Suppliers to machine builders need a two-jaw pneumatic parallel gripper for small assembly and handling machines. Their customers bolt it to a robot arm or slide, fit their own fingers, and pick up parts from outside. A part must not drop when the air fails. The machine must be able to sense that the jaws have closed or opened. Work is indoors, in clean, dry surroundings, with filtered air.

Machines and fingers already exist, so these interfaces are fixed:

- Machine: four M5 screws, driven from the machine's side into the gripper, on 53 x 32 mm, and two 4 mm pins 53 mm apart. Alternatively, side mounting with two M5 screws 53 mm apart and two 4 mm pins 40 mm apart.
- Fingers: two M5 screws 15 mm apart on each jaw, centred in 8 mm seats. The inner screws of the two jaws are 39 mm apart when closed.
- Air: 4 mm hose at the front, or hoseless through the mounting face, 41 mm apart and 12.5 mm off its centre line.
- Switches: 8 mm or 6.5 mm inductive, or 4 mm round magnetic.

| Target | Value |
|---|---|
| Yearly volume | 1,000 |
| Stroke | 8 mm a jaw |
| Grip at 6 bar, anywhere in the stroke | 280 N a jaw |
| Grip without air, both jaws added | at least 130 N |
| Payload held by friction (coefficient 0.1) | 2.9 kg |
| Finger length | up to 50 mm |
| Pull on a jaw, away from the machine | 900 N |
| Air supply | 5 to 8 bar |
| Time for one stroke | 0.02 s |
| Repeatability at the finger seat | 0.05 mm |
| Life | 5 million cycles |
| Length, jaws open | at most 110 mm |
| Width over fittings and pins | at most 70 mm |
| Height, mounting face to finger seats | at most 70 mm |
| Mass without fingers | at most 650 g |

**Design reasoning**

**What the grip asks of the drive**

Two jaws at 280 N make 560 N at 6 bar, and 130 N must remain with no air. The jaws must also open at 5 bar against whatever holds them shut. Those three numbers fix the drive.

A check valve could trap the air, but the grip would fade as it leaked. Air alone would also need a bore of about 40 mm with the linkage below. A spring never leaks, and its force adds to the air when closing. I take the spring.

**One upright cylinder and a wedge**

Two pistons lying along the jaws, tied by racks and a pinion, are the obvious alternative. Even with springs giving 65 N a jaw, each needs 215 / (0.6 x 0.9) = 398 mm², a 22.5 mm bore. Side by side with 3 mm walls they make 54 mm. A hose elbow adds 17 mm, so the width is 71 mm against 70, before the pinion has any room.

One upright piston pulling a wedge between the jaws is narrower and keeps the jaws in step. The wedge moves each jaw 0.8 mm per millimetre of piston, so 8 mm takes 10 mm of travel. With friction of 0.15 at wedge and guide, the efficiency is 0.8 / tan 47.2° x (1 - 0.15 x tan 47.2°) = 0.62.

A 1:1 slope would save 2 mm of travel, but would give only about 215 N a jaw from the same piston and spring. A 32 mm bore would give about 246 N. With 35 mm and a 10 mm rod, air closes with 530 N at 6 bar. The spring adds at least 199 N: (530 + 199) / 0.8 x 0.62 = 565 N, or 282 N a jaw.

**A spring between two limits**

The grip needs at least 193 N of spring with the jaws closed. Opening at 5 bar gives 481 N to work against it. A spring of 3 mm wire, 28 mm outside, with 4.25 active coils has a rate of 12.4 N/mm. It gives 199 N closed and 323 N open, which leaves 158 N to open at 5 bar.

To save height it stands around the piston's hub, in a pocket of the piston and a well of the rod gland. Its shear stress reaches 8 x 323 x 25 / (π x 3³) x 1.165 = 887 MPa. That calls for valve-spring wire, shot-peened, with an estimated fatigue safety of 1.23. Unpeened, the same estimate falls below 1. The ends are ground, and the open spring is 3.25 mm short of solid.

**Hooks that pull both ways**

The wedge has a T-shaped hook on each side, running in a slanted T-slot in each jaw, so it opens the jaws as well as closing them. Wedge and rod are one piece of 16MnCr5: turned, milled, hardened, then ground.

At 8 bar with the spring fully pressed, the piston pulls with 707 + 323 = 1,030 N. That is 644 N a jaw without friction. If one jaw meets the part first, it takes the whole pull for a moment. The slot's corners therefore have R0.5 and the rod joins the head in an R1 relief. Hooks and slots are ground to 0.02 mm of play.

**Jaws that slide in the housing itself**

Separate steel rails would add parts and joints, so I check whether the housing can guide the jaws. Each jaw has a 22 mm rib behind a 12 mm neck, and 31 mm of it stays in the housing when open. A 900 N pull presses on the lips with 900 / (9.4 x 31) = 3 MPa on average, and about 9 MPa at the housing's end. A 50 mm finger at 280 N puts about 18 N m on the guide, which peaks near 12 MPa. Hard-anodised 7075 against case-hardened, ground steel can carry that with grease, so rails are left out. Wear over 5 million cycles has to be tested; if it opens up the play, steel rails must go in. Two flush nipples feed the slot.

At 1,000 a year the housing is milled from bar, which needs no casting tool. The bore is honed after anodising. It lies 1 mm behind the middle, which leaves 1.2 mm of wall to the front switch grooves and 0.8 mm at the wider mouth, or 0.4 mm at the mouth's chamfered rim, outside the seal. On the centre line the mouth would break into them.

**Piston, gland and stops**

The piston is turned from 7075. A PTFE guide ring and a four-lobed seal touch the bore, and its metal stays 0.2 mm clear. A phosphor bronze gland, pressed into the housing, guides the rod. Closed, the piston's hub lands on the base cover; open, it lands on the gland. The spring and the wedge never act as stops.

**Air without crossing a seal**

Each chamber has M5 ports front and back, joined by a cross drilling, and an M3 port in the base for hoseless mounting. Upright drillings lead to windows milled in the bore's wall. The opening window lies in the 35.8 mm mouth, so at assembly the piston seal passes it untouched and closes on a 30° ramp. The closing window lies beyond the guide ring's travel. A pressed ball shuts each upright drilling. Unused ports have grub screws. There are no cables except those of the user's switches.

**Sensing both ends**

Magnetic switches slide into two front grooves and sense a ring magnet on the piston. For inductive switches, an adjustable steel dog in each jaw passes under a slit acetal mount. One dog shape signals "closed" or "open", depending on which end faces outward. A slit sleeve in each mount adapts it to 6.5 mm, and comes out for an 8 mm switch. Mounts and sleeves are cut from stock.

**Putting it together**

Seals, guide ring, magnet, screws, pins, nipples and elbows are bought. Balls, rear plugs, nipples and gland go in first. The jaws slide in from the ends, and the wedge enters through the neck of the slot and draws them inward. A laser-cut stainless plate covers it.

From the base follow the spring, the piston and one M5 x 25 screw. The screw has about three turns of thread before the spring bears, so no press is needed. In service the spring is likewise slack before the screw lets go. Cover, sensor mounts, pins, finger sleeves and elbows come last.

**Against the brief**

- Volume, 1,000: not shown yet. Every made piece starts as bar, sheet or wire, but the machining hours for about four grippers a working day have to be worked out.
- Stroke: met, 8 mm a jaw.
- Grip at 6 bar: to be tested. The calculated 282 N, at the closed end where the spring is weakest, leaves out the seals' drag: 8 N of it at the piston, or friction above 0.15, takes the grip below 280 N. The larger bore and stronger spring below must make that up, with (707 + 230) / 0.8 x 0.62 / 2 = 363 N a jaw.
- Grip without air: met at the finger seats by calculation, 199 / 0.8 x 0.62 = 154 N at the closed end. Missed at the tips of 50 mm fingers, where an estimated 125 N is left. The spring must give 230 N closed, for 125 x 230 / 199 = 144 N there. It needs thicker wire, for which the larger bore below has room, since a longer spring would bear before the piston screw catches; its fatigue has to be worked out again.
- Part held when the air fails: missed at full payload by the spring alone. 0.1 x 154 = 15 N of friction holds about 1.5 kg at standstill, or 1.2 kg at the tips of 50 mm fingers; heavier parts need fingers that reach under them. For fingers that only clamp, a piloted check valve with a vent worked by hand comes in the box. It goes into the closing line, close to the gripper, and traps the air. A part of 2.9 kg needs 28.4 / 0.1 = 284 N of grip. At the tips of 50 mm fingers the air must add 284 - 125 = 159 N of the 455 - 125 = 330 N that it gives at 6 bar, which takes 6 x 159 / 330 = 2.9 bar at standstill. Braking at 2 m/s² on the way down raises the grip needed to 2.9 x (9.81 + 2) / 0.1 = 342 N, and the pressure to 6 x (342 - 125) / 330 = 3.9 bar. The instructions require a pressure switch that makes the machine set the part down, at no more than 2 m/s², before the trapped air falls to 4 bar; how long it holds has to be tested.
- Payload: met at standstill with air on. At 5 bar and the tips of 50 mm fingers the estimated grip is 455 x (442 + 199) / 729 = 400 N, and 0.1 x 400 = 40 N of friction holds 28 N of weight. Acceleration uses up that reserve.
- Fingers of 50 mm: guide pressure is low, but grip at their tips falls to an estimated 455 N for both jaws, short of 280 N each: missed, and to be tested. The bore must grow to 40 mm, where 6 bar closes with 707 N: 455 x (707 + 230) / (530 + 199) = 585 N, a thin margin that the test must confirm. The housing must then be 5 mm wider, 61.8 + 5 = 66.8 mm over fittings and pins. The larger bore would cut the air drillings and cover screws where they are now, so they need new places clear of the mounting holes; these, mass and hooks have to be worked out again.
- Pull of 900 N: met, about 9 MPa at the worst place. There it bends the 6 mm lips with 43 N/mm x 2.7 x 6 / 6² = 19 MPa, and 7075-T6 yields near 500 MPa.
- Supply, 5 to 8 bar: met at the lower end, with 158 N left to open at 5 bar before friction. The upper end waits for the hooks' strength, under Life.
- Stroke time: to be tested. An unthrottled empty gripper may reach 1.3 m/s; users who close on to the stop every cycle must throttle the exhaust. The test must reach 0.02 s, 0.5 m/s on average, with that throttle; otherwise the stop needs a cushion.
- Repeatability: to be tested. Hook play gives 0.02 / cos 38.7° = 0.026 mm of lost motion a jaw.
- Life: to be tested. The spring and the cover's floor have the smallest reserves. The fatigue of that 2.2 mm floor as the piston lands, and of hooks and slots with 1,030 / 0.8 = 1,288 N on one jaw, must be worked out before release.
- Length: met, 97 mm of 110, or 102 mm with both dogs set fully out.
- Width: met, 61.8 mm of 70.
- Height: met, 59.4 mm of 70, or 61.4 mm over the finger sleeves.
- Mass: met, 580 g of 650.
- Machine, finger, air and switch interfaces: met as given. Each sensor mount has its own reducing sleeve, since a single one would leave the second 6.5 mm switch without a seat.
- Sensing: met with inductive switches; the dogs signal "closed" over the first 1.8 mm of the stroke and "open" over the last 0.7 mm. Where magnetic switches trip, with a steel spring inside the magnet, has to be tested.
- Surroundings: met for clean, dry use only, since the guide has no wipers.

The spring also makes opening weak: 254 N of piston thrust remains at full stroke and 6 bar. This gripper is for gripping from outside.

The model that follows still has the 35 mm bore and the 199 N spring, and leaves out the check valve that comes in the box. Bore and spring hold up its release, and so do the fatigue sums named under Life and the untested holding time of the check valve.

design.py (build123d, millimetres) builds the pieces and their assembly, and ends with product, the parts list, where each made piece names the folder of its shop programs. Its other words: bodies: what moves as one, the first standing still; joins: how the copies of a body hold; joints: a tree, each at 0 in the pose drawn; flexible: thin and springy; stops: copies that meet at the end of a range; loops: pins that close a linkage; springs: their two ends; order: each copy with the way it comes from, and how far; show: about six seconds of the product at work; stands: false if it is held, hung or bolted down; mounted: what a wall, door or bench holds; along: threaded on before the wire is fixed; part_of: the larger machine; yearly: how many are made in a year; spec: the ratings, loads, sizes and flows of such a product; aside: pushed off its place meanwhile; drives: what moves each axis; tools: tool points with their payload. Part 1 of 2:

FILE: design.py
"""Two-jaw pneumatic parallel gripper with closing spring: 35 mm piston, wedge hook, T-slot guide, 8 mm a jaw."""
import math

from build123d import *


# In the housing X runs along the jaws, Y toward the air fittings, Z from the jaw face to the base. The jaws are closed.

# Standards
PITCH = {2.5: 0.45, 3: 0.5, 4: 0.7, 5: 0.8}  # ISO metric coarse
HEAD = {2.5: 4.5, 3: 5.5, 5: 8.5}  # ISO 4762 cap screws
KEY = {2.5: 2, 3: 2.5, 5: 4}
SUNK_KEY, SUNK_HEAD = {3: 2, 4: 2.5}, {3: 1.7, 4: 2.3}  # DIN 7991 countersunk screws: key, and height of the head, which is 2 d across
GRUB_KEY = {3: 1.5, 5: 2.5}  # ISO 4026 grub screws
DRILL_POINT = 140
LEAD = 0.3  # chamfer at mouths and edges
RING_GROOVE = {1.5: (1.2, 2), 1.78: (1.55, 2.2), 2: (1.7, 2.7)}  # seal's cord: depth and width of its groove
RAMP = 30  # lead-in that a seal passes, degrees from its axis

# Housing
LENGTH, WIDTH, HEIGHT = 81, 42, 58
GUIDE_HEIGHT, CYLINDER_LENGTH = 25, 66
CORNER_R, FACE_CHAMFER = 2, 0.5
RUN_OUT = 2  # the chamfer round the guide section's step ends short of the wall
NECK_WIDTH, RIB_WIDTH = 12, 22
RIB_Z, FLOOR_Z = 6, 16
SLOT_WIDTH = RIB_WIDTH + 0.6  # the gap beside the ribs holds grease
POCKET_LENGTH, POCKET_R, POCKET_Z = 33, 3.2, 18.4  # room for the wedge

# Cylinder. Its mouth is wider than the bore, so that the piston seal passes the air window untouched and closes on a ramp
CYLINDER_Y = -1  # behind the middle, which leaves a wall under the switch grooves
BORE, ROOF_Z = 35, 20.6
MOUTH, MOUTH_Z, MOUTH_LEAD = 35.8, 49.5, 0.4
GLAND_SEAT, GLAND_SEAT_Z = 34, 26.2
GLAND_SEAL, GLAND_SEAL_SEAT, GLAND_SEAL_DEPTH = (14, 1.5), 18, 1.15  # in the roof, under the gland
HUB_HOLE, HUB_HOLE_Z = 14.4, 18
ROD_WAY = 11  # lets the rod in through the neck of the slot

# Mounting: M5 from the base, M4 cap screws from the jaw face, M5 cap screws from the front, ISO 8734 dowels
MOUNT_X, MOUNT_Y = 26.5, 16
MOUNT_THREAD, MOUNT_THREAD_DEPTH = 5, 10
MOUNT_COUNTERBORE, MOUNT_COUNTERBORE_DEPTH = 7.5, 18
SIDE_Z, SIDE_HOLE = 27.2, 5.3
SIDE_COUNTERBORE, SIDE_COUNTERBORE_DEPTH = 9.5, 10
DOWEL = 4
DOWEL_HOLE = DOWEL - 0.02  # reamed P7 for the m6 pins
BASE_DOWEL_LENGTH, BASE_DOWEL_DEPTH = 20, 9
BACK_DOWEL_LENGTH, BACK_DOWEL_DEPTH, BACK_DOWEL_X = 10, 7, 20
DOWEL_CHAMFER, DOWEL_ANGLE = 0.6, 15
DOWEL_PILOT, DOWEL_RELIEF = 3.4, 1.5  # drilled beyond the pin, which stops on the step

# Air: +X opens, -X closes. M5 pneumatic ports in front and back, M3 hoseless ports in the base, for an adapter with 3 x 1 O-rings
PORT_X, PORT_Z = 20.5, 38
PORT_THREAD, PORT_THREAD_DEPTH, PORT_DRILL_DEPTH = 5, 6.5, 7.8
BASE_PORT_Y, PLUG_THREAD = -12.5, 3
PORT_PLUG_LENGTH, PLUG_LENGTH = 5, 3
CROSS_DRILLING, PORT_DRILLING = 3, 2.5
UPRIGHT_DRILLING, UPRIGHT_Y, CLOSE_UPRIGHT_Z = 3.1, 2, 30
BALL, BALL_SUNK = 3.5, 0.1  # pressed on to a step in each upright drilling, and backed by the cover
BALL_SEAT, BALL_SEAT_DEPTH = BALL - 0.03, BALL_SUNK + (BALL + math.sqrt(BALL ** 2 - UPRIGHT_DRILLING ** 2)) / 2
WINDOW_D, WINDOW_X = 16, 13  # cut from the bore into the upright drillings
OPEN_WINDOW, CLOSE_WINDOW = (49.7, 51.2), (26.5, 31)  # in the mouth, and beyond the guide ring's travel
PORT_SEAL, PORT_SEAL_SEAT, PORT_SEAL_ROOM = (3, 1), 5, 0.75
PILOT_D, PILOT_LENGTH = PORT_SEAL_SEAT - 0.2, 0.6  # on the cover: it shuts each port seal in, below the joint

# Grooves for magnetic switches, and grease points
GROOVE_X, GROOVE_WIDTH, GROOVE_END_Z = 3.75, 3.2, 14.5
GROOVE_DEPTH, GROOVE_R = 3.3, 1.5
C_SLOT_D, C_SLOT_Y = 4.1, WIDTH / 2 - 1.6  # C-slot for 4 mm round switches, which clamp under its lips
C_SLOT_LENGTH = 31  # it passes the magnet's whole travel, and ends at the drill's reach
NIPPLE_X, NIPPLE_Z, NIPPLE_THREAD, NIPPLE_LENGTH = 15.5, 12, 4, 5
SUNK = 0.2  # plugs and nipples lie below their face

# Base cover
COVER_LENGTH, COVER_WIDTH, COVER_THICKNESS = 46.4, 41.6, 3.5
COVER_PLAY, COVER_CHAMFER = 0.2, 0.2
COVER_SCREW, COVER_SCREW_LENGTH, COVER_HOLE = 4, 12, 4.3
COVER_SCREW_X, COVER_SCREW_Y = 15, 16.5
NOTCH_WIDTH, NOTCH_DEPTH, NOTCH_R = 12, 3.5, 1.6
SPIGOT_D, SPIGOT_LENGTH = MOUTH - 0.12, 3.6
COVER_RECESS, COVER_FLOOR, COVER_ROOT_R = 31.5, 1.3, 1.5  # the piston lands on this floor
COVER_SEAL, COVER_SEAL_Z = (33, 1.5), -1.8
SEAT_Z = HEIGHT - COVER_THICKNESS - 0.1  # the cover never stands proud of the mounting lands

# Top plate
PLATE_LENGTH, PLATE_WIDTH, PLATE_R = 27, 28, 4.5
PLATE_THICKNESS, PLATE_RECESS, PLATE_PLAY = 2, 1, 0.2  # half of it lies in a recess
PLATE_SCREW, PLATE_SCREW_LENGTH, PLATE_HOLE = 3, 5, 3.3
PLATE_SCREW_X, PLATE_SCREW_Y = 9, 10
PROUD = PLATE_THICKNESS - PLATE_RECESS + 0.4  # the jaws stand out beyond the plate, so that the fingers pass over it

# Wedge. Its slanted faces are placed by their distance from the middle of its tip
JAW_STROKE, PISTON_STROKE = 8, 10
RATIO = JAW_STROKE / PISTON_STROKE
SLOPE = math.atan(RATIO)
WEDGE_Z = PLATE_RECESS + 0.5 + PISTON_STROKE  # its tip stays clear of the plate
WEDGE_LENGTH, WEDGE_WIDTH, WEDGE_HEIGHT = 30, 11.6, 6.5
HOOK_LEAD = 0.5  # the head's ends taper, and find the neck and the jaws' slots
HOOK_WIDTH, WEB_WIDTH = 6.8, 3  # the hooks run on inside the jaws' necks, 5.5 engaged or more over the whole stroke
CORE_FACE, HOOK_INNER, HOOK_OUTER, HOOK_ROOT_R = 3.3, 6.6, 9.6, 0.5
ROD, ROD_PLAY, ROD_LENGTH = 10, 0.03, 26
ROD_RELIEF_D, ROD_RELIEF_R = 9.3, 1  # round-bottomed, since the head bends here at each grip
ROD_TIP_D, ROD_LEAD = 9, 1.5
PISTON_SCREW, PISTON_SCREW_LENGTH = 5, 25  # it takes 3 turns before the spring bears, and then draws the piston in
ROD_THREAD_DEPTH, ROD_DRILL_DEPTH = 20, 22

# Jaw
GUIDE_PLAY = 0.05  # 0.02 of it is left in the anodised slot
JAW_NECK, JAW_RIB_FROM, JAW_RIB_TO = NECK_WIDTH - GUIDE_PLAY, RIB_Z + GUIDE_PLAY / 2, FLOOR_Z - GUIDE_PLAY / 2
JAW_INNER_X, JAW_OUTER_X = 1.5, LENGTH / 2
JAW_STEP_X, JAW_STEP_Z, JAW_STEP_R = PLATE_LENGTH / 2 + 0.5, PLATE_RECESS + 0.3, 0.5  # it passes under the plate
JAW_RELIEF_WIDTH, JAW_RELIEF_DEPTH = 1.1, 0.3  # the wheel's run-out at the root of the neck
JAW_LEAD, JAW_NOSE = 0.5, 2.8  # lead-ins of rib and neck; the nose also blunts the lips
HOOK_PLAY = 0.02  # hooks and slots are ground
HOOK_SLOT_R = 0.5  # the slot's corners, where the lips bend at each grip
LIP_FACE, LIP_GAP, HOOK_SLOT_WIDTH = CORE_FACE + 0.5, WEB_WIDTH + 2 * HOOK_ROOT_R + 0.2, HOOK_WIDTH + 2 * HOOK_SLOT_R + 0.2
FINGER_X, FINGER_THREAD = (19.5, 34.5), 5
FINGER_DEPTHS = ((9.6, 11), (13, 14.4))  # thread and drill; the outer hole opens into the dog's groove
SLEEVE_SEAT, SLEEVE_SEAT_DEPTH = 8, 2  # 8 H7, for centring sleeves
SLEEVE_D, SLEEVE_BORE, SLEEVE_LENGTH = SLEEVE_SEAT - 0.005, 5.3, 4  # 8 h6: they push into jaw and finger by hand

# Trip dog. Foot out, it signals "closed" over the first 1.8 of the stroke; turned end for end, "open" over the last 0.7.
# Its screw moves that edge 2 in or 2.5 out.
DOG_Z, DOG_GROOVE, DOG_LENGTH, DOG_IN = 13.5, 8, 13.5, 2
DOG_GROOVE_X = JAW_OUTER_X - DOG_LENGTH - DOG_IN
DOG_WIDTH, DOG_HEEL = DOG_GROOVE - 0.1, 4  # behind the foot it lies out of the switch's range
DOG_FOOT, DOG_FOOT_WIDTH, DOG_FOOT_LENGTH = 6, 5, 4
DOG_SCREW, DOG_SCREW_LENGTH, DOG_HOLE = 3, 16, 3.4
DOG_COUNTERBORE, DOG_COUNTERBORE_DEPTH = 6, 4  # at both ends, for the screw's head and the spring
DOG_THREAD_DEPTH, DOG_DRILL_DEPTH = 7.5, 8.5
LOCK_X, LOCK_SCREW, LOCK_SCREW_LENGTH = 35, 3, 6  # its key goes in with the jaws open
DOG_SPRING_D, DOG_SPRING_WIRE, DOG_SPRING_COILS, DOG_SPRING_FREE = 5, 0.4, 5, 10.5
DOG_SPRING_LENGTH = DOG_IN + DOG_COUNTERBORE_DEPTH

# Ways for a dog and its switch. The foot's way is narrower than the switch, which stops on the ledges beside it, 0.5 clear of the foot
CHANNEL_WIDTH, CHANNEL_X, CHANNEL_Z = 8.6, DOG_GROOVE_X + 0.5, DOG_Z + DOG_HEEL + 0.4
FOOT_WAY, LEDGE_Z = DOG_FOOT_WIDTH + 0.4, DOG_Z + DOG_FOOT + 0.5

# Rod gland: a cup pressed into the end of the cylinder, from its face that lies on the roof
GLAND_D, GLAND_RIM, GLAND_FLOOR = GLAND_SEAT + 0.03, 5.4, 1.2
GLAND_HUB_D, GLAND_HUB_LENGTH, GLAND_BOSS_D, GLAND_HEIGHT = GLAND_SEAL[0], 2.1, 17, 7
ROD_SEAL, ROD_SEAL_Z = (ROD, 2), 4.3

# Piston, from the end of its hub, which meets the gland when the jaws are open
PISTON_Z = ROOF_Z + GLAND_HEIGHT + PISTON_STROKE
PISTON_LENGTH = SEAT_Z + COVER_FLOOR - PISTON_Z  # closed, it lies on the cover
ROD_SEAT_DEPTH = WEDGE_Z + WEDGE_HEIGHT + ROD_LENGTH - PISTON_Z
MAGNET_D, MAGNET_BORE, MAGNET_LENGTH = 34.5, 31, 3
PISTON_D, PISTON_HUB_D, PISTON_SKIRT_D = BORE - 0.4, 16, MAGNET_BORE - 0.1  # only its rings touch the bore
RIM_TO, PISTON_RELIEF = 12, 0.3
SKIRT_CHAMFER = 0.8  # clears the root of the cover's recess
SPRING_POCKET_D, SPRING_SEAT = 29, 16.2  # with room for the spring to swell as it is pressed
HUB_ROOT_R, SKIRT_ROOT_R = 1.5, 0.5  # either side of the spring's seat, which bends at each stroke
PISTON_HOLE, PISTON_COUNTERBORE, PISTON_COUNTERBORE_DEPTH = 5.5, 9, 5.3
PISTON_SEAL, PISTON_SEAL_Z = (31.47, 1.78), 9.9  # four-lobed ring, AS568-026
GUIDE_ROOT, GUIDE_GROOVE, GUIDE_Z = BORE - 3.1, 4.15, 5.9  # ISO 10766 groove for a guide ring
GUIDE_D, GUIDE_WIDTH, GUIDE_GAP = BORE - 0.06, 4, 1.5
HUB_SEAL, HUB_SEAL_Z = (ROD, 1.5), 2.5

# Closing spring, of shot-peened valve-spring wire, with ground ends: 546 to 887 MPa over the stroke, a fatigue safety of 1.23.
# Open, it is 3.25 short of solid.
SPRING_D, SPRING_WIRE, SPRING_COILS, SPRING_FREE = 28, 3, 4.25, 48
SPRING_Z = ROOF_Z + GLAND_FLOOR
SPRING_LENGTH = PISTON_Z + SPRING_SEAT - SPRING_Z
SHEAR_MODULUS = 81500  # MPa
SPRING_RATE = SHEAR_MODULUS * SPRING_WIRE ** 4 / (8 * (SPRING_D - SPRING_WIRE) ** 3 * SPRING_COILS)
SPRING_FORCES = [SPRING_RATE * (SPRING_FREE - SPRING_LENGTH + travel) for travel in (0, PISTON_STROKE)]  # newtons, closed and open

# Sensor mount: a slit acetal block, which springs shut on an M8 x 1 proximity switch
BLOCK_THICKNESS, BLOCK_WIDTH, BLOCK_HEIGHT, SENSOR_Z = 12, 20, 16, 34
SENSOR_BORE, SENSOR_OFFSET, SLIT = 8, 5.3, 0.8
SENSOR_SCREW, SENSOR_HOLE, SENSOR_COUNTERBORE = 2.5, 2.8, 5
SENSOR_SCREW_Y, FIXING_PITCH = 6.2, 8
FIXING_LENGTH, FIXING_THREAD_DEPTH, FIXING_DRILL_DEPTH = 12, 4.8, 6
CLAMP_LENGTH, HEAD_SUNK = 10, 3
TIP_ROOM, TIP_ROOM_DEPTH = 3.2, 3  # in the housing, for the clamp screw, which uses its whole thread
SENSOR_X = CYLINDER_LENGTH / 2 + SENSOR_OFFSET
REDUCER_D, REDUCER_BORE, REDUCER_PROUD = SENSOR_BORE - 0.04, 6.5, 4.5  # each mount holds a sleeve for a 6.5 mm switch
REDUCER_COLLAR = 9  # the end that stands out rests on the mount
REDUCER_LENGTH, REDUCER_SLIT = 16, 1

# Push-in elbow, M5 for 4 mm tube, and type label
ELBOW_THREAD_LENGTH, ELBOW_NECK_D, ELBOW_NECK, ELBOW_HEX, ELBOW_HEX_TOP = 4, 7.6, 3.2, 8, 8
ELBOW_AXIS, ELBOW_KNEE_D, ELBOW_BODY_D, ELBOW_BODY_FROM, ELBOW_BODY_TO = 12, 6.6, 8.4, 7, 13
ELBOW_FERRULE_D, ELBOW_FERRULE, ELBOW_STEM_D, ELBOW_BARB = 7.8, 0.8, 5.4, 2
ELBOW_RING_D, ELBOW_RING, ELBOW_REACH, ELBOW_ORIFICE, TUBE = 9.6, 2, 16, 2.5, 4
ELBOW_SEAL, ELBOW_SEAL_SEAT, ELBOW_SEAL_DEPTH = (PORT_THREAD, 1), 7.3, 0.8  # the ring under its collar
ELBOW_SWIVELS = (45, 36)  # from straight down
LABEL_WIDTH, LABEL_HEIGHT, LABEL_THICKNESS, LABEL_R, LABEL_Z = 16, 11, 0.15, 2, 7.7

# Hole patterns, as points of the housing
SIGNS = (1, -1)
MOUNT_HOLES = [(i * MOUNT_X, j * MOUNT_Y) for i, j in ((1, 1), (-1, 1), (-1, -1), (1, -1))]
COVER_HOLES = [(i * COVER_SCREW_X, j * COVER_SCREW_Y) for i, j in ((1, 1), (-1, 1), (-1, -1), (1, -1))]
PLATE_HOLES = [(i * PLATE_SCREW_X, j * PLATE_SCREW_Y) for i, j in ((1, 1), (-1, 1), (-1, -1), (1, -1))]
BASE_DOWELS = [(i * MOUNT_X, 0) for i in SIGNS]
BASE_PORTS = [(i * PORT_X, BASE_PORT_Y) for i in SIGNS]
UPRIGHTS = [(i * PORT_X, UPRIGHT_Y) for i in SIGNS]
C_SLOTS = [(i * GROOVE_X, C_SLOT_Y) for i in SIGNS]
FIXING_HOLES = [(-SENSOR_SCREW_Y, i * FIXING_PITCH / 2) for i in SIGNS]  # y and z in the sensor mount
COVER_THREAD_DEPTH, COVER_DRILL_DEPTH = 10, 12
PLATE_THREAD_DEPTH, PLATE_DRILL_DEPTH = 3.75, 4.5  # blind and flat-bottomed: the lips' running faces stay whole
NIPPLE_THREAD_DEPTH = 6.5

ON = (Align.CENTER, Align.CENTER, Align.MIN)
UNDER = (Align.CENTER, Align.CENTER, Align.MAX)


def facing(point, normal):
    """A place on a face, with its Z out of the metal."""
    return Plane(origin=point, z_dir=normal).location


def on_side(side, x, z, out=0):
    """A place on the housing's front (side 1) or back (side -1)."""
    return facing((x, side * (WIDTH / 2 + out), z), (0, side, 0))


def core(size):
    return size - PITCH[size]


def countersink(size):
    """The mouth of a 90 degree seat that takes the whole height of the head."""
    return size + 2 * SUNK_HEAD[size]


def point_length(d):
    return d / 2 / math.tan(math.radians(DRILL_POINT / 2))


def slant_x(distance, z):
    """Where a slanted face of the wedge lies, z behind the wedge's tip."""
    return distance / math.cos(SLOPE) + RATIO * z


def slant_band(inner, outer, z_from, z_to, tip=0):
    """Corners (x, z) of the band between two slanted faces."""
    return [(slant_x(d, z - tip), z) for d, z in ((inner, z_from), (outer, z_from), (outer, z_to), (inner, z_to))]


def ramp_length(lead):
    return lead / math.tan(math.radians(RAMP))


def mouth(d, lead=LEAD, depth=None):
    Cone(d / 2, d / 2 + lead, depth or lead, align=UNDER, mode=Mode.SUBTRACT)


def bored(d, depth, lead=0):
    """A flat-bottomed hole at the current places."""
    Cylinder(d / 2, depth, align=UNDER, mode=Mode.SUBTRACT)
    if lead:
        mouth(d, lead)


def drilled(d, depth, lead=0):
    """A hole that ends in the drill's point."""
    bored(d, depth, lead)
    with Locations((0, 0, -depth)):
        Cone(0, d / 2, point_length(d), align=UNDER, mode=Mode.SUBTRACT)


def tapped(size, depth, drill_depth):
    drilled(core(size), drill_depth)
    bored(size, depth)


def dowel_hole(depth):
    drilled(DOWEL_PILOT, depth + DOWEL_RELIEF)
    bored(DOWEL_HOLE, depth, LEAD)


def countersunk(size, hole, depth):
    bored(hole, depth)
    mouth(hole, (countersink(size) - hole) / 2)


def ring_groove(d, seal, z):
    """The groove for a ring that seals on diameter d, centred at z."""
    groove(d, *RING_GROOVE[seal[1]], z)


def groove(d, depth, width, z):
    with BuildSketch(Plane.XZ, mode=Mode.PRIVATE) as section:
        with Locations((d / 2, z)):
            Rectangle(2 * depth, width)
    revolve(Plane.XZ * section.sketch_local, Axis.Z, mode=Mode.SUBTRACT)


def hex_socket(key, depth, top=0):
    with BuildSketch(mode=Mode.PRIVATE) as socket:
        RegularPolygon(key / 2, 6, major_radius=False)
    extrude(Pos(0, 0, top) * socket.sketch, -depth, mode=Mode.SUBTRACT)


def threaded_shank(size, length):
    tip = 0.6 * PITCH[size]
    Cylinder(size / 2, length - tip, align=UNDER)
    with Locations((0, 0, tip - length)):
        Cone(size / 2 - tip, size / 2, tip, align=UNDER)


def make_housing():
    with BuildPart() as housing:
        # Guide section and cylinder section
        with BuildSketch():
            RectangleRounded(LENGTH, WIDTH, CORNER_R)
        extrude(amount=GUIDE_HEIGHT)
        chamfer(housing.edges().group_by(Axis.Z)[0], FACE_CHAMFER)
        chamfer(housing.edges().group_by(Axis.Z)[-1], LEAD)
        with Locations((0, 0, GUIDE_HEIGHT)):
            Box(CYLINDER_LENGTH + 2 * RUN_OUT, WIDTH, LEAD, align=UNDER)
        with BuildSketch(Plane.XY.offset(GUIDE_HEIGHT)) as cylinder:
            Rectangle(CYLINDER_LENGTH, WIDTH)
            chamfer(cylinder.vertices(), LEAD)
        extrude(amount=HEIGHT - GUIDE_HEIGHT)
        chamfer(housing.edges().group_by(Axis.Z)[-1], LEAD)
        with Locations((0, 0, SEAT_Z)):
            Box(COVER_LENGTH + COVER_PLAY, 2 * WIDTH, HEIGHT - SEAT_Z, align=ON, mode=Mode.SUBTRACT)

        # Plate recess, T-slot, wedge pocket, and the ways for dogs and switches
        with BuildSketch():
            RectangleRounded(PLATE_LENGTH + PLATE_PLAY, PLATE_WIDTH + PLATE_PLAY, PLATE_R)
        extrude(amount=PLATE_RECESS, mode=Mode.SUBTRACT)
        chamfer(housing.faces().sort_by(Axis.Z)[0].inner_wires()[0].edges(), LEAD)
        Box(LENGTH, NECK_WIDTH, FLOOR_Z, align=ON, mode=Mode.SUBTRACT)
        with BuildSketch():
            with GridLocations(LENGTH, NECK_WIDTH, 2, 2):
                RegularPolygon(JAW_LEAD, 4)  # lead-ins of the neck
        extrude(amount=RIB_Z, mode=Mode.SUBTRACT)
        with Locations((0, 0, RIB_Z)):
            Box(LENGTH, SLOT_WIDTH, FLOOR_Z - RIB_Z, align=ON, mode=Mode.SUBTRACT)
        with BuildSketch(Plane.YZ):
            with Locations(*[(side * NECK_WIDTH / 2, RIB_Z) for side in SIGNS]):
                RegularPolygon(LEAD, 4)  # chamfers of the lips
        extrude(amount=LENGTH / 2, both=True, mode=Mode.SUBTRACT)
        with BuildSketch(Plane.XY.offset(FLOOR_Z)):
            RectangleRounded(POCKET_LENGTH, NECK_WIDTH, POCKET_R)
        extrude(amount=POCKET_Z - FLOOR_Z, mode=Mode.SUBTRACT)
        with Locations((0, CYLINDER_Y, POCKET_Z)):
            bored(ROD_WAY, POCKET_Z)
        for width, end_x, z_from, z_to in ((CHANNEL_WIDTH, CHANNEL_X, FLOOR_Z, CHANNEL_Z), (FOOT_WAY, CHANNEL_X, CHANNEL_Z, LEDGE_Z),
                                           (CHANNEL_WIDTH, SENSOR_X, LEDGE_Z, GUIDE_HEIGHT)):
            with BuildSketch(Plane.XY.offset(z_from)):
                with PolarLocations(LENGTH / 2, 2):
                    SlotCenterToCenter(LENGTH - 2 * end_x, width)
            extrude(amount=z_to - z_from, mode=Mode.SUBTRACT)

        # Mouth, cylinder bore, gland seat and roof
        for d, top, bottom, lead in ((MOUTH, SEAT_Z, MOUTH_Z, MOUTH_LEAD), (BORE, MOUTH_Z, GLAND_SEAT_Z, (MOUTH - BORE) / 2)):
            with Locations((0, CYLINDER_Y, top)):
                bored(d, top - bottom)
                mouth(d, lead, ramp_length(lead))
        with Locations((0, CYLINDER_Y, GLAND_SEAT_Z)):
            bored(GLAND_SEAT, GLAND_SEAT_Z - ROOF_Z, (BORE - GLAND_SEAT) / 2)
        with Locations((0, CYLINDER_Y, ROOF_Z)):
            bored(GLAND_SEAL_SEAT, GLAND_SEAL_DEPTH)
            bored(HUB_HOLE, ROOF_Z - HUB_HOLE_Z)

        # Air: ports, cross drillings, upright drillings and the windows into the bore
        with Locations(*[on_side(side, i * PORT_X, PORT_Z) for side in SIGNS for i in SIGNS]):
            tapped(PORT_THREAD, PORT_THREAD_DEPTH, PORT_DRILL_DEPTH)
        with Locations(*[on_side(1, i * PORT_X, PORT_Z) for i in SIGNS]):
            bored(CROSS_DRILLING, WIDTH)
        with Locations(*[(x, y, SEAT_Z) for x, y in BASE_PORTS]):
            drilled(PORT_DRILLING, SEAT_Z - PORT_Z)
            bored(PORT_SEAL_SEAT, PILOT_LENGTH + PORT_SEAL_ROOM)
        for i, end_z, (low, high) in ((1, PORT_Z, OPEN_WINDOW), (-1, CLOSE_UPRIGHT_Z, CLOSE_WINDOW)):
            with Locations((i * PORT_X, UPRIGHT_Y, SEAT_Z)):
                drilled(UPRIGHT_DRILLING, SEAT_Z - end_z)
                bored(BALL_SEAT, BALL_SEAT_DEPTH, LEAD / 2)
            with Locations((i * WINDOW_X, UPRIGHT_Y, high)):
                bored(WINDOW_D, high - low)

        # Mounting holes and dowel holes
        with Locations(*[(x, y, HEIGHT) for x, y in MOUNT_HOLES]):
            tapped(MOUNT_THREAD, MOUNT_THREAD_DEPTH, HEIGHT)
        with Locations(*[facing((x, y, 0), (0, 0, -1)) for x, y in MOUNT_HOLES]):
            bored(MOUNT_COUNTERBORE, MOUNT_COUNTERBORE_DEPTH, LEAD)
        with Locations(*[on_side(1, i * MOUNT_X, SIDE_Z) for i in SIGNS]):
            bored(SIDE_HOLE, WIDTH)
            bored(SIDE_COUNTERBORE, SIDE_COUNTERBORE_DEPTH, LEAD)
        with Locations(*[(x, y, HEIGHT) for x, y in BASE_DOWELS]):
            dowel_hole(BASE_DOWEL_DEPTH)
        with Locations(*[on_side(-1, i * BACK_DOWEL_X, SIDE_Z) for i in SIGNS]):
            dowel_hole(BACK_DOWEL_DEPTH)

        # Threads for cover, plate, sensor mounts and grease nipples
        with Locations(*[(x, y, SEAT_Z) for x, y in COVER_HOLES]):
            tapped(COVER_SCREW, COVER_THREAD_DEPTH, COVER_DRILL_DEPTH)
        with Locations(*[facing((x, y, PLATE_RECESS), (0, 0, -1)) for x, y in PLATE_HOLES]):
            bored(core(PLATE_SCREW), PLATE_DRILL_DEPTH)
            bored(PLATE_SCREW, PLATE_THREAD_DEPTH)
        with Locations(*[facing((i * CYLINDER_LENGTH / 2, y, SENSOR_Z + z), (i, 0, 0)) for i in SIGNS for y, z in FIXING_HOLES]):
            tapped(SENSOR_SCREW, FIXING_THREAD_DEPTH, FIXING_DRILL_DEPTH)
        with Locations(*[facing((i * CYLINDER_LENGTH / 2, SENSOR_SCREW_Y, SENSOR_Z), (i, 0, 0)) for i in SIGNS]):
            drilled(TIP_ROOM, TIP_ROOM_DEPTH)
        with Locations(*[on_side(side, side * NIPPLE_X, NIPPLE_Z) for side in SIGNS]):
            tapped(NIPPLE_THREAD, NIPPLE_THREAD_DEPTH, WIDTH / 2 - NECK_WIDTH / 2)

        # Grooves for the magnetic switches
        with BuildPart(mode=Mode.PRIVATE) as channel:
            Box(GROOVE_WIDTH, 4 * GROOVE_DEPTH, HEIGHT, align=(Align.CENTER, Align.MIN, Align.MIN))
            fillet(channel.edges(), GROOVE_R)
        with Locations(*[(i * GROOVE_X, WIDTH / 2 - GROOVE_DEPTH, GROOVE_END_Z) for i in SIGNS]):
            add(channel.part, mode=Mode.SUBTRACT)
        with Locations(*[(x, y, SEAT_Z) for x, y in C_SLOTS]):
            drilled(C_SLOT_D, C_SLOT_LENGTH)
    return housing.part


def make_jaw():
    """Its origin is the middle of the housing's jaw face, with the jaw closed."""
    neck, low, high = JAW_NECK / 2, JAW_RIB_FROM, JAW_RIB_TO
    with BuildPart() as jaw:
        with BuildSketch(Plane.YZ.offset(JAW_INNER_X)):
            Polygon((0, -PROUD), (neck, -PROUD), (neck, low), (RIB_WIDTH / 2, low), (RIB_WIDTH / 2, high), (0, high), align=None)
            mirror(about=Plane.YZ)
        extrude(amount=JAW_OUTER_X - JAW_INNER_X)
        chamfer(jaw.edges().filter_by(Axis.Z).group_by(Axis.X)[0], JAW_LEAD)
        with BuildSketch(Plane.XY.offset(low)):
            with Locations(*[(0, side * neck) for side in SIGNS]):
                Rectangle(2 * LENGTH, 2 * JAW_RELIEF_DEPTH)
        extrude(amount=-JAW_RELIEF_WIDTH, mode=Mode.SUBTRACT)
        with Locations((0, 0, JAW_STEP_Z)):
            Box(2 * JAW_STEP_X, RIB_WIDTH, JAW_STEP_Z + PROUD, align=UNDER, mode=Mode.SUBTRACT)
        fillet(jaw.edges().sort_by_distance((JAW_STEP_X, 0, JAW_STEP_Z))[0], JAW_STEP_R)

        # Slanted end with the T-slot for the wedge's hook; the nose lies square to the slope
        with BuildSketch(Plane.XZ):
            with Locations((JAW_INNER_X, JAW_STEP_Z)):
                Polygon((0, 0), (JAW_NOSE / RATIO, 0), (0, JAW_NOSE), align=None)
        extrude(amount=RIB_WIDTH, both=True, mode=Mode.SUBTRACT)
        slot_from, slot_to = HOOK_INNER - HOOK_PLAY / 2, HOOK_OUTER + HOOK_PLAY / 2
        for inner, outer, width in ((-JAW_STROKE, LIP_FACE, RIB_WIDTH), (0, slot_to, LIP_GAP)):
            with BuildSketch(Plane.XZ):
                Polygon(*slant_band(inner, outer, 0, FLOOR_Z, WEDGE_Z), align=None)
            extrude(amount=width / 2, both=True, mode=Mode.SUBTRACT)
        with BuildSketch(Plane(Location((0, 0, WEDGE_Z), (0, math.degrees(SLOPE), 0)))):
            with Locations(((slot_from + slot_to) / 2, 0)):
                RectangleRounded(slot_to - slot_from, HOOK_SLOT_WIDTH, HOOK_SLOT_R)
        extrude(amount=FLOOR_Z, both=True, mode=Mode.SUBTRACT)

        # Finger holes with their sleeve seats
        for x, depths in zip(FINGER_X, FINGER_DEPTHS):
            with Locations(facing((x, 0, -PROUD), (0, 0, -1))):
                tapped(FINGER_THREAD, *depths)
                bored(SLEEVE_SEAT, SLEEVE_SEAT_DEPTH, LEAD)

        # Groove for the trip dog, threads for its setting screw and its lock screw
        with BuildSketch(Plane.YZ.offset(DOG_GROOVE_X)):
            with Locations((0, DOG_Z + DOG_FOOT)):
                SlotCenterToCenter(2 * DOG_FOOT, DOG_GROOVE, rotation=90)
        extrude(amount=JAW_OUTER_X - DOG_GROOVE_X, mode=Mode.SUBTRACT)
        with Locations(facing((DOG_GROOVE_X, 0, DOG_Z), (1, 0, 0))):
            tapped(DOG_SCREW, DOG_THREAD_DEPTH, DOG_DRILL_DEPTH)
        with Locations(facing((LOCK_X, -RIB_WIDTH / 2, DOG_Z), (0, -1, 0))):
            bored(LOCK_SCREW, RIB_WIDTH / 2)
    return jaw.part


def make_wedge():
    """Its origin is the middle of its tip; the rod points along Z, on the cylinder's axis."""
    rod_d, end = ROD - ROD_PLAY, WEDGE_HEIGHT + ROD_LENGTH
    with BuildPart() as wedge:
        with BuildSketch(Plane.XZ):
            Polygon(*slant_band(-WEDGE_LENGTH, HOOK_OUTER, 0, WEDGE_HEIGHT), align=None)
            Rectangle(WEDGE_LENGTH / 2, WEDGE_HEIGHT, align=Align.MIN, mode=Mode.INTERSECT)
        extrude(amount=WEDGE_WIDTH / 2, both=True)
        for side in SIGNS:
            for width, outer in ((HOOK_WIDTH, WEDGE_LENGTH), (WEB_WIDTH, HOOK_INNER)):
                with BuildSketch(Plane.XZ.offset(side * width / 2)):
                    Polygon(*slant_band(CORE_FACE, outer, 0, WEDGE_HEIGHT), align=None)
                extrude(amount=side * WEDGE_WIDTH, mode=Mode.SUBTRACT)
        fillet([e for e in wedge.edges() if math.isclose(abs(e.center().Y), WEB_WIDTH / 2) and 1 < e.center().Z < WEDGE_HEIGHT - 1], HOOK_ROOT_R)
        with BuildSketch():
            with Locations(*[(WEDGE_LENGTH / 2, side * (HOOK_WIDTH / 2 - HOOK_LEAD + WEDGE_WIDTH / 2)) for side in SIGNS]):
                RegularPolygon(WEDGE_WIDTH / 2, 4)
        extrude(amount=WEDGE_HEIGHT, mode=Mode.SUBTRACT)
        mirror(about=Plane.YZ)

        # Rod, with a lead-in for the seals, and a grinding relief that blends into the head and ends flush with its side
        relief = (ROD_RELIEF_D / 2 + ROD_RELIEF_R, WEDGE_HEIGHT + ROD_RELIEF_R)
        with BuildSketch(Plane.XZ.offset(-CYLINDER_Y)):
            Polygon((0, WEDGE_HEIGHT), (relief[0], WEDGE_HEIGHT), (rod_d / 2, relief[1]), (rod_d / 2, end - ROD_LEAD), (ROD_TIP_D / 2, end), (0, end), align=None)
            with Locations(relief):
                Circle(ROD_RELIEF_R, mode=Mode.SUBTRACT)
        revolve(axis=Axis((0, CYLINDER_Y, 0), (0, 0, 1)))
        with Locations((0, -WEDGE_WIDTH / 2, 0)):
            Box(WEDGE_LENGTH, ROD, relief[1], align=(Align.CENTER, Align.MAX, Align.MIN), mode=Mode.SUBTRACT)
        with Locations((0, CYLINDER_Y, end)):
            tapped(PISTON_SCREW, ROD_THREAD_DEPTH, ROD_DRILL_DEPTH)
    return wedge.part


def make_piston():
    hub, skirt, rim, back = PISTON_HUB_D / 2, PISTON_SKIRT_D / 2, PISTON_D / 2, PISTON_LENGTH - PISTON_RELIEF
    with BuildPart() as piston:
        with BuildSketch(Plane.XZ) as section:
            Polygon((0, 0), (hub, 0), (hub, SPRING_SEAT), (SPRING_POCKET_D / 2, SPRING_SEAT), (SPRING_POCKET_D / 2, 0),
                    (skirt, 0), (skirt, MAGNET_LENGTH), (rim, MAGNET_LENGTH), (rim, RIM_TO), (skirt, RIM_TO),
                    (skirt, back), (hub, back), (hub, PISTON_LENGTH), (0, PISTON_LENGTH), align=None)
            corners = ((hub, 0), (SPRING_POCKET_D / 2, 0), (skirt, 0), (rim, MAGNET_LENGTH), (rim, RIM_TO))
            chamfer([v for v in section.vertices() if any(math.dist((v.X, v.Y), c) < 0.01 for c in corners)], LEAD)
            chamfer(section.vertices().sort_by_distance((skirt, back))[0], SKIRT_CHAMFER)
            fillet(section.vertices().sort_by_distance((hub, SPRING_SEAT))[0], HUB_ROOT_R)
            fillet(section.vertices().sort_by_distance((SPRING_POCKET_D / 2, SPRING_SEAT))[0], SKIRT_ROOT_R)
        revolve(axis=Axis.Z)
        groove(BORE, (BORE - GUIDE_ROOT) / 2, GUIDE_GROOVE, GUIDE_Z)
        ring_groove(BORE, PISTON_SEAL, PISTON_SEAL_Z)
        with Locations(facing((0, 0, 0), (0, 0, -1))):
            bored(ROD, ROD_SEAT_DEPTH, LEAD)
        ring_groove(ROD, HUB_SEAL, HUB_SEAL_Z)
        with Locations((0, 0, PISTON_LENGTH)):
            bored(PISTON_HOLE, PISTON_LENGTH)
            bored(PISTON_COUNTERBORE, PISTON_COUNTERBORE_DEPTH, LEAD)
    return piston.part


def make_gland():
    hub, boss, well, rim = GLAND_HUB_D / 2, GLAND_BOSS_D / 2, SPRING_POCKET_D / 2, GLAND_D / 2
    with BuildPart() as gland:
        with BuildSketch(Plane.XZ) as section:
            Polygon((ROD / 2, -GLAND_HUB_LENGTH), (hub, -GLAND_HUB_LENGTH), (hub, 0), (rim, 0), (rim, GLAND_RIM), (well, GLAND_RIM),
                    (well, GLAND_FLOOR), (boss, GLAND_FLOOR), (boss, GLAND_HEIGHT), (ROD / 2, GLAND_HEIGHT), align=None)
            heights = section.vertices().group_by(Axis.Y)
            chamfer([*heights[0], *heights[-1], *heights[-2], heights[1].sort_by(Axis.X)[-1]], LEAD)
        revolve(axis=Axis.Z)
        ring_groove(ROD, ROD_SEAL, ROD_SEAL_Z)
    return gland.part


def make_cover():
    """Its origin is the cylinder's axis in the face that lies on the housing."""
    with BuildPart() as cover:
        with BuildSketch() as outline:
            with Locations((0, -CYLINDER_Y)):
                Rectangle(COVER_LENGTH, COVER_WIDTH)
            chamfer(outline.vertices(), LEAD)
            with Locations((0, COVER_WIDTH / 2 - CYLINDER_Y)):
                RectangleRounded(NOTCH_WIDTH, 2 * NOTCH_DEPTH, NOTCH_R, mode=Mode.SUBTRACT)
        extrude(amount=COVER_THICKNESS)
        chamfer(cover.edges().group_by(Axis.Z)[-1], COVER_CHAMFER)
        Cylinder(SPIGOT_D / 2, SPIGOT_LENGTH, align=UNDER)
        chamfer(cover.edges().group_by(Axis.Z)[0], LEAD)
        ring_groove(MOUTH, COVER_SEAL, COVER_SEAL_Z)
        with Locations(facing((0, 0, -SPIGOT_LENGTH), (0, 0, -1))):
            bored(COVER_RECESS, SPIGOT_LENGTH + COVER_FLOOR)
        fillet(cover.faces().sort_by_distance((0, 0, COVER_FLOOR))[0].edges(), COVER_ROOT_R)
        with Locations(*[(x, y - CYLINDER_Y, COVER_THICKNESS) for x, y in COVER_HOLES]):
            countersunk(COVER_SCREW, COVER_HOLE, COVER_THICKNESS)
        with Locations(*[(x, y - CYLINDER_Y) for x, y in BASE_PORTS]):
            Cylinder(PILOT_D / 2, PILOT_LENGTH, align=UNDER)
            Hole(PLUG_THREAD / 2)
    return cover.part


def make_plate():
    with BuildPart() as plate:
        with BuildSketch():
            RectangleRounded(PLATE_LENGTH, PLATE_WIDTH, PLATE_R)
        extrude(amount=PLATE_THICKNESS)
        with Locations(*[(x, y, PLATE_THICKNESS) for x, y in PLATE_HOLES]):
            countersunk(PLATE_SCREW, PLATE_HOLE, PLATE_THICKNESS)
    return plate.part


def make_sensor_mount():
    """Its origin is the middle of the face that lies on the housing; turned over, it fits the other end."""
    with BuildPart() as mount:
        Box(BLOCK_THICKNESS, BLOCK_WIDTH, BLOCK_HEIGHT, align=(Align.MIN, Align.CENTER, Align.CENTER))
        chamfer(mount.edges().filter_by(Axis.Z), LEAD)
        chamfer([*mount.edges().group_by(Axis.Z)[0], *mount.edges().group_by(Axis.Z)[-1]], LEAD)
        with Locations(*[facing((SENSOR_OFFSET, 0, i * BLOCK_HEIGHT / 2), (0, 0, i)) for i in SIGNS]):
            bored(SENSOR_BORE, BLOCK_HEIGHT / 2, LEAD)
        with Locations((SENSOR_OFFSET, BLOCK_WIDTH / 2, 0)):
            Box(SLIT, BLOCK_WIDTH, BLOCK_HEIGHT, mode=Mode.SUBTRACT)
        with Locations(*[facing((BLOCK_THICKNESS, y, z), (1, 0, 0)) for y, z in FIXING_HOLES]):
            bored(SENSOR_HOLE, BLOCK_THICKNESS)
            bored(SENSOR_COUNTERBORE, HEAD_SUNK)
        with Locations(facing((BLOCK_THICKNESS, SENSOR_SCREW_Y, 0), (1, 0, 0))):
            bored(SENSOR_SCREW, BLOCK_THICKNESS)
            bored(SENSOR_HOLE, BLOCK_THICKNESS - SENSOR_OFFSET)
            bored(SENSOR_COUNTERBORE, HEAD_SUNK)
    return mount.part


def make_dog():
    """Its origin is the screw's axis in the end with the foot; the foot, which trips the switch, points along Y."""
    with BuildPart() as dog:
        with BuildSketch():
            Circle(DOG_WIDTH / 2)
            Rectangle(DOG_WIDTH, DOG_HEEL, align=(Align.CENTER, Align.MIN))
        extrude(amount=-DOG_LENGTH)
        chamfer([e for e in dog.edges().filter_by(Plane.XY) if e.center().Y < DOG_HEEL - LEAD], LEAD)
        Box(DOG_FOOT_WIDTH, DOG_FOOT, DOG_FOOT_LENGTH, align=(Align.CENTER, Align.MIN, Align.MAX))
        bored(DOG_HOLE, DOG_LENGTH)
        with Locations(facing((0, 0, 0), (0, 0, 1)), facing((0, 0, -DOG_LENGTH), (0, 0, -1))):
            bored(DOG_COUNTERBORE, DOG_COUNTERBORE_DEPTH, LEAD / 2)
    return dog.part


def make_sleeve():
    with BuildPart() as sleeve:
        Cylinder(SLEEVE_D / 2, SLEEVE_LENGTH, align=ON)
        chamfer(sleeve.edges().filter_by(GeomType.CIRCLE), LEAD)
        Hole(SLEEVE_BORE / 2)
    return sleeve.part


def tube(outer, inner, length):
    with BuildPart() as ring:
        Cylinder(outer / 2, length, align=ON)
        Hole(inner / 2)
    return ring.part


def make_reducer():
    with BuildPart() as reducer:
        Cylinder(REDUCER_D / 2, REDUCER_LENGTH, align=ON)
        chamfer(reducer.edges().group_by(Axis.Z)[0], LEAD)
        with Locations((0, 0, REDUCER_LENGTH)):
            Cylinder(REDUCER_COLLAR / 2, REDUCER_PROUD, align=UNDER)
        Hole(REDUCER_BORE / 2)
        Box(REDUCER_COLLAR, REDUCER_SLIT, REDUCER_LENGTH, align=(Align.MAX, Align.CENTER, Align.MIN), mode=Mode.SUBTRACT)
    return reducer.part


def make_spring():
    return tube(SPRING_D, SPRING_D - 2 * SPRING_WIRE, SPRING_LENGTH)


def make_dog_spring():
    return tube(DOG_SPRING_D, DOG_SPRING_D - 2 * DOG_SPRING_WIRE, DOG_SPRING_LENGTH)


# Bought parts

def make_magnet():
    return tube(MAGNET_D, MAGNET_BORE, MAGNET_LENGTH)


def make_o_ring(bore, cord):
    with BuildPart() as ring:
        Torus((bore + cord) / 2, cord / 2)
    return ring.part


def make_x_ring():
    """Stretched into its groove."""
    cord, (depth, _) = PISTON_SEAL[1], RING_GROOVE[PISTON_SEAL[1]]
    lobe = 0.45 * cord
    with BuildPart() as ring:
        with BuildSketch(Plane.XZ):
            with Locations(((BORE - depth) / 2, 0)):
                Rectangle(0.75 * cord, 0.75 * cord)
                with GridLocations(cord - lobe, cord - lobe, 2, 2):
                    Circle(lobe / 2)
        revolve(axis=Axis.Z)
    return ring.part


def make_guide_ring():
    with BuildPart() as ring:
        Cylinder(GUIDE_D / 2, GUIDE_WIDTH)
        Hole(GUIDE_ROOT / 2)
        Box(GUIDE_GAP, GUIDE_D, GUIDE_WIDTH, align=(Align.CENTER, Align.MAX, Align.CENTER), mode=Mode.SUBTRACT)
    return ring.part


def make_ball():
    with BuildPart() as ball:
        Sphere(BALL / 2)
    return ball.part


def make_cap_screw(size, length):
    with BuildPart() as screw:
        Cylinder(HEAD[size] / 2, size, align=ON)
        chamfer(screw.edges().group_by(Axis.Z)[-1], size / 12)
        threaded_shank(size, length)
        hex_socket(KEY[size], 0.55 * size, size)
    return screw.part


def make_countersunk_screw(size, length):
    rim = SUNK_HEAD[size] - size / 2
    with BuildPart() as screw:
        Cylinder(size, rim, align=UNDER)
        with Locations((0, 0, -rim)):
            Cone(size / 2, size, size / 2, align=UNDER)
        threaded_shank(size, length)
        hex_socket(SUNK_KEY[size], 0.4 * size)
    return screw.part


def make_grub_screw(size, length):
    with BuildPart() as screw:
        threaded_shank(size, length)
        hex_socket(GRUB_KEY[size], 0.4 * size)
    return screw.part


def make_dowel(length):
    tip = DOWEL / 2 - DOWEL_CHAMFER * math.tan(math.radians(DOWEL_ANGLE))
    with BuildPart() as dowel:
        with BuildSketch(Plane.XZ):
            Polygon((0, 0), (tip, 0), (DOWEL / 2, DOWEL_CHAMFER), (DOWEL / 2, length - DOWEL_CHAMFER), (tip, length), (0, length), align=None)
        revolve(axis=Axis.Z)
    return dowel.part


def make_nipple():
    """Flush funnel nipple, with its ball in the funnel's throat."""
    with BuildPart() as nipple:
        threaded_shank(NIPPLE_THREAD, NIPPLE_LENGTH)
        bored(NIPPLE_THREAD / 2.5, NIPPLE_LENGTH, NIPPLE_THREAD / 5)
        with Locations((0, 0, -NIPPLE_THREAD / 2.5)):
            Sphere(NIPPLE_THREAD / 4)
    return nipple.part


def make_elbow_stud():
    with BuildPart() as stud:
        with BuildSketch(Plane.XY.offset(ELBOW_NECK)):
            RegularPolygon(ELBOW_HEX / 2, 6, major_radius=False)
        extrude(amount=ELBOW_HEX_TOP - ELBOW_NECK)
        with BuildSketch(Plane.XZ):
            Polygon((0, 0), (ELBOW_HEX / 2 + ELBOW_NECK, ELBOW_HEX_TOP - ELBOW_NECK / 2), (ELBOW_HEX / 2, ELBOW_HEX_TOP), (0, ELBOW_HEX_TOP), align=None)
        revolve(axis=Axis.Z, mode=Mode.INTERSECT)
        Cylinder(ELBOW_NECK_D / 2, ELBOW_HEX_TOP, align=ON)
        with Locations((0, 0, ELBOW_NECK / 2)):
            Torus(ELBOW_NECK_D / 2, LEAD, mode=Mode.SUBTRACT)  # groove round the collar
        Cylinder(ELBOW_SEAL_SEAT / 2, ELBOW_SEAL_DEPTH, align=ON, mode=Mode.SUBTRACT)
        with Locations((0, 0, ELBOW_SEAL_DEPTH)):
            threaded_shank(PORT_THREAD, ELBOW_THREAD_LENGTH + ELBOW_SEAL_DEPTH)
        Hole(ELBOW_ORIFICE / 2)
    return stud.part


def make_elbow_body():
    along = Location((0, 0, ELBOW_AXIS), (0, 90, 0))
    with BuildPart() as body:
        with BuildSketch(Plane.XY.offset(ELBOW_AXIS)):
            Polygon((0, 0), (ELBOW_BODY_TO, 0), (ELBOW_BODY_TO, ELBOW_BODY_D / 2), (ELBOW_BODY_FROM, ELBOW_BODY_D / 2),
                    (ELBOW_BODY_FROM - 1, ELBOW_KNEE_D / 2), (0, ELBOW_KNEE_D / 2), align=None)
        revolve(axis=Axis((0, 0, ELBOW_AXIS), (1, 0, 0)))
        with Locations((0, 0, ELBOW_HEX_TOP)):
            Cylinder(ELBOW_KNEE_D / 2, ELBOW_AXIS - ELBOW_HEX_TOP, align=ON)
        with Locations(along):
            Sphere(ELBOW_KNEE_D / 2)
            Cylinder(ELBOW_ORIFICE / 2, ELBOW_BODY_TO, align=ON, mode=Mode.SUBTRACT)
        with Locations((0, 0, ELBOW_AXIS + ELBOW_ORIFICE / 4)):
            bored(ELBOW_ORIFICE - 0.1, ELBOW_AXIS)
        with Locations(along * Pos(0, 0, ELBOW_BODY_TO)):
            bored(TUBE + 0.1, ELBOW_BODY_TO - TUBE)
            bored(ELBOW_KNEE_D, ELBOW_BARB + ELBOW_FERRULE)
    return body.part


def make_elbow_ferrule():
    with BuildPart() as ferrule:
        with Locations(Location((ELBOW_BODY_TO, 0, ELBOW_AXIS), (0, 90, 0))):
            Cylinder(ELBOW_FERRULE_D / 2, ELBOW_FERRULE, align=ON)
            Cylinder(ELBOW_KNEE_D / 2, ELBOW_FERRULE, align=UNDER)
            Hole(ELBOW_STEM_D / 2)
    return ferrule.part

def make_elbow_ring():
    with BuildPart() as ring:
        with Locations(Location((ELBOW_REACH, 0, ELBOW_AXIS), (0, 90, 0))):
            Cylinder(ELBOW_RING_D / 2, ELBOW_RING, align=UNDER)
            chamfer(ring.edges().filter_by(GeomType.CIRCLE), LEAD)
            with Locations((0, 0, ELBOW_BODY_TO - ELBOW_REACH - ELBOW_FERRULE)):
                Cylinder(ELBOW_STEM_D / 2, ELBOW_REACH - ELBOW_BODY_TO, align=ON)
                Cone(ELBOW_STEM_D / 2, ELBOW_KNEE_D / 2 - 0.1, ELBOW_BARB / 2, align=UNDER)  # the collet, caught behind the ferrule
            bored(TUBE + 0.1, ELBOW_REACH, LEAD)
    return ring.part


def make_label():
    with BuildPart() as label:
        with BuildSketch():
            RectangleRounded(LABEL_WIDTH, LABEL_HEIGHT, LABEL_R)
        extrude(amount=LABEL_THICKNESS)
    return label.part


STAND = Location((0, 0, PROUD + SLEEVE_LENGTH - SLEEVE_SEAT_DEPTH), (0, 0, 90))
JAWS = [STAND, STAND * Rot(0, 0, 180)]
BLOCKS = [STAND * Location((i * CYLINDER_LENGTH / 2, 0, SENSOR_Z), (0, 90 - 90 * i, 0)) for i in SIGNS]
DOG = Plane((JAW_OUTER_X, 0, DOG_Z), x_dir=(0, 1, 0), z_dir=(1, 0, 0)).location
DOGS = [JAWS[0] * DOG * Location((0, 0, -DOG_LENGTH), (0, 180, 0)), JAWS[1] * DOG]  # "open" and "closed"
DOG_SPRING = facing((DOG_GROOVE_X, 0, DOG_Z), (1, 0, 0))
GLAND, PISTON, COVER = (STAND * Pos(0, CYLINDER_Y, z) for z in (ROOF_Z, PISTON_Z, SEAT_Z))
SEAT = STAND * Pos(0, 0, SEAT_Z)
PLATE = STAND * Location((0, 0, PLATE_RECESS), (180, 0, 0))
STUDS = [STAND * Location((i * PORT_X, WIDTH / 2, PORT_Z), (-90, 0, 0)) for i in SIGNS]
ELBOWS = [stud * Rot(0, 0, 90 + swivel) for stud, swivel in zip(STUDS, ELBOW_SWIVELS)]

if __name__ == "__main__":
    jaw, dog, dog_spring, sleeve = make_jaw(), make_dog(), make_dog_spring(), make_sleeve()
    sensor_mount, reducer = make_sensor_mount(), make_reducer()
    cover_screw = make_countersunk_screw(COVER_SCREW, COVER_SCREW_LENGTH)
    plate_screw = make_countersunk_screw(PLATE_SCREW, PLATE_SCREW_LENGTH)
    fixing_screw, clamp_screw = make_cap_screw(SENSOR_SCREW, FIXING_LENGTH), make_cap_screw(SENSOR_SCREW, CLAMP_LENGTH)
    dog_screw, lock_screw = make_cap_screw(DOG_SCREW, DOG_SCREW_LENGTH), make_grub_screw(LOCK_SCREW, LOCK_SCREW_LENGTH)
    port_plug, plug = make_grub_screw(PORT_THREAD, PORT_PLUG_LENGTH), make_grub_screw(PLUG_THREAD, PLUG_LENGTH)
    base_dowel, back_dowel = make_dowel(BASE_DOWEL_LENGTH), make_dowel(BACK_DOWEL_LENGTH)
    port_seal, elbow_seal, ball, nipple = make_o_ring(*PORT_SEAL), make_o_ring(*ELBOW_SEAL), make_ball(), make_nipple()
    elbow_stud, elbow_body, elbow_ferrule, elbow_ring = make_elbow_stud(), make_elbow_body(), make_elbow_ferrule(), make_elbow_ring()
    assembly = Compound(children=[
        STAND * make_housing(),  # Housing-1
        *[place * jaw for place in JAWS],  # Jaw
        STAND * Pos(0, 0, WEDGE_Z) * make_wedge(),  # Wedge-1
        GLAND * make_gland(),  # Rod gland-1
        GLAND * Pos(0, 0, -GLAND_SEAL_DEPTH / 2) * make_o_ring(*GLAND_SEAL),  # Gland seal-1
        GLAND * Pos(0, 0, ROD_SEAL_Z) * make_o_ring(*ROD_SEAL),  # Rod seal-1
        GLAND * Pos(0, 0, GLAND_FLOOR) * make_spring(),  # Closing spring-1
        PISTON * make_piston(),  # Piston-1
        PISTON * Pos(0, 0, PISTON_SEAL_Z) * make_x_ring(),  # Piston seal-1
        PISTON * Pos(0, 0, GUIDE_Z) * make_guide_ring(),  # Guide ring-1
        PISTON * Pos(0, 0, HUB_SEAL_Z) * make_o_ring(*HUB_SEAL),  # Hub seal-1
        PISTON * make_magnet(),  # Ring magnet-1
        PISTON * Pos(0, 0, PISTON_LENGTH - PISTON_COUNTERBORE_DEPTH) * make_cap_screw(PISTON_SCREW, PISTON_SCREW_LENGTH),  # Piston screw-1
        COVER * make_cover(),  # Base cover-1
        COVER * Pos(0, 0, COVER_SEAL_Z) * make_o_ring(*COVER_SEAL),  # Cover seal-1
        *[SEAT * Pos(x, y, -PILOT_LENGTH - PORT_SEAL_ROOM / 2) * port_seal for x, y in BASE_PORTS],  # Port seal
        *[SEAT * Pos(x, y, COVER_THICKNESS) * cover_screw for x, y in COVER_HOLES],  # Cover screw
        *[SEAT * Pos(x, y, COVER_THICKNESS - SUNK) * plug for x, y in BASE_PORTS],  # Air plug
        *[SEAT * Pos(x, y, -BALL_SUNK - BALL / 2) * ball for x, y in UPRIGHTS],  # Sealing ball
        *[STAND * on_side(-1, i * PORT_X, PORT_Z, -SUNK) * port_plug for i in SIGNS],  # Port plug
        *[STAND * on_side(side, side * NIPPLE_X, NIPPLE_Z, -SUNK) * nipple for side in SIGNS],  # Grease nipple
        PLATE * make_plate(),  # Top plate-1
        *[PLATE * Pos(x, y, PLATE_THICKNESS) * plate_screw for x, y in PLATE_HOLES],  # Plate screw
        *[place * dog for place in DOGS],  # Trip dog
        *[place * DOG_SPRING * dog_spring for place in JAWS],  # Dog spring
        *[place * DOG * Pos(0, 0, -DOG_COUNTERBORE_DEPTH) * dog_screw for place in JAWS],  # Setting screw
        *[place * facing((LOCK_X, -DOG_WIDTH / 2 - LOCK_SCREW_LENGTH, DOG_Z), (0, -1, 0)) * lock_screw for place in JAWS],  # Lock screw
        *[place * facing((x, 0, SLEEVE_SEAT_DEPTH - PROUD), (0, 0, -1)) * sleeve for place in JAWS for x in FINGER_X],  # Centring sleeve
        *[place * sensor_mount for place in BLOCKS],  # Sensor mount
        *[place * Pos(SENSOR_X, 0, SENSOR_Z + BLOCK_HEIGHT / 2 + REDUCER_PROUD - REDUCER_LENGTH) * reducer for place in JAWS],  # Reducing sleeve
        *[place * facing((BLOCK_THICKNESS - HEAD_SUNK, y, z), (1, 0, 0)) * fixing_screw for place in BLOCKS for y, z in FIXING_HOLES],  # Mount screw
        *[place * facing((BLOCK_THICKNESS - HEAD_SUNK, SENSOR_SCREW_Y, 0), (1, 0, 0)) * clamp_screw for place in BLOCKS],  # Clamp screw
        *[STAND * Pos(x, y, HEIGHT - BASE_DOWEL_DEPTH) * base_dowel for x, y in BASE_DOWELS],  # Base dowel
        *[STAND * on_side(-1, i * BACK_DOWEL_X, SIDE_Z, -BACK_DOWEL_DEPTH) * back_dowel for i in SIGNS],  # Back dowel
        *[place * elbow_stud for place in STUDS],  # Elbow stud
        *[place * Pos(0, 0, ELBOW_SEAL_DEPTH / 2) * elbow_seal for place in STUDS],  # Elbow seal
        *[place * elbow_body for place in ELBOWS],  # Elbow body
        *[place * elbow_ferrule for place in ELBOWS],  # Elbow ferrule
        *[place * elbow_ring for place in ELBOWS],  # Elbow ring
        STAND * Location((0, WIDTH / 2, LABEL_Z), (-90, 0, 0)) * make_label(),  # Type label-1
    ])


def at(x, y, z, place=STAND):
    """A point of the housing, or of what stands at that place, in the product's frame."""
    return [round(v, 3) for v in (place * Pos(x, y, z)).position]


def copies(name, *numbers):
    return [f"{name}-{n}" for n in numbers]


def male_thread(size, start, end):
    return [{"male": True, "d": size, "pitch": PITCH[size], "from": [0, 0, -start], "to": [0, 0, -end]}]


def o_ring(size):
    return {"bought": "ORING {}x{}".format(*size), "material": "rubber NBR", "finish": "black rubber"}


def jaw_copies(n):
    return [f"{name}-{n}" for name in ("Jaw", "Trip dog", "Dog spring", "Setting screw", "Lock screw")] + copies("Centring sleeve", 2 * n - 1, 2 * n)


def jaw_steps(n, side):
    """The jaw on the +y or -y side is built aside with its dog."""
    return {"group": f"jaw {n}", "steps": [
        {"put": [f"Jaw-{n}"]},
        *[{"put": [f"{name}-{n}"], "from": [0, side, 0], "travel": 25} for name in ("Dog spring", "Trip dog", "Setting screw")],
        {"put": [f"Lock screw-{n}"], "from": [side, 0, 0], "travel": 10}]}


UP, DOWN, FRONT, BACK = [0, 0, 1], [0, 0, -1], [-1, 0, 0], [1, 0, 0]
BLACK = "#1d1c1f anodised aluminium"
ELBOW = "push-in elbow M5, 4 mm tube, miniature, swivelling, 10 bar"
HOOK = (slant_x((HOOK_INNER + HOOK_OUTER) / 2, (FLOOR_Z - WEDGE_Z) / 2), 0, (FLOOR_Z + WEDGE_Z) / 2)
THRUST = math.pi / 4 * (BORE ** 2 - ROD ** 2) / 10  # newtons a bar, closing
JAW_LOAD = 10 * math.ceil((8 * THRUST + SPRING_FORCES[1]) / RATIO / 2 / 10)  # the most that a jaw grips with, rounded up: 8 bar and the spring, without friction

product = {
    "name": "Two-jaw pneumatic parallel gripper with closing spring",
    "yearly": 1000,
    "pieces": {
        "Housing": {"folder": "housing", "material": "aluminium 7075-T6", "finish": BLACK},
        "Jaw": {"folder": "jaw", "material": "case-hardening steel 16MnCr5", "finish": "ground steel"},
        "Wedge": {"folder": "wedge", "material": "case-hardening steel 16MnCr5", "finish": "ground steel"},
        "Piston": {"folder": "piston", "material": "aluminium 7075-T6", "finish": "anodised aluminium"},
        "Rod gland": {"folder": "rod_gland", "material": "phosphor bronze", "finish": "bronze"},
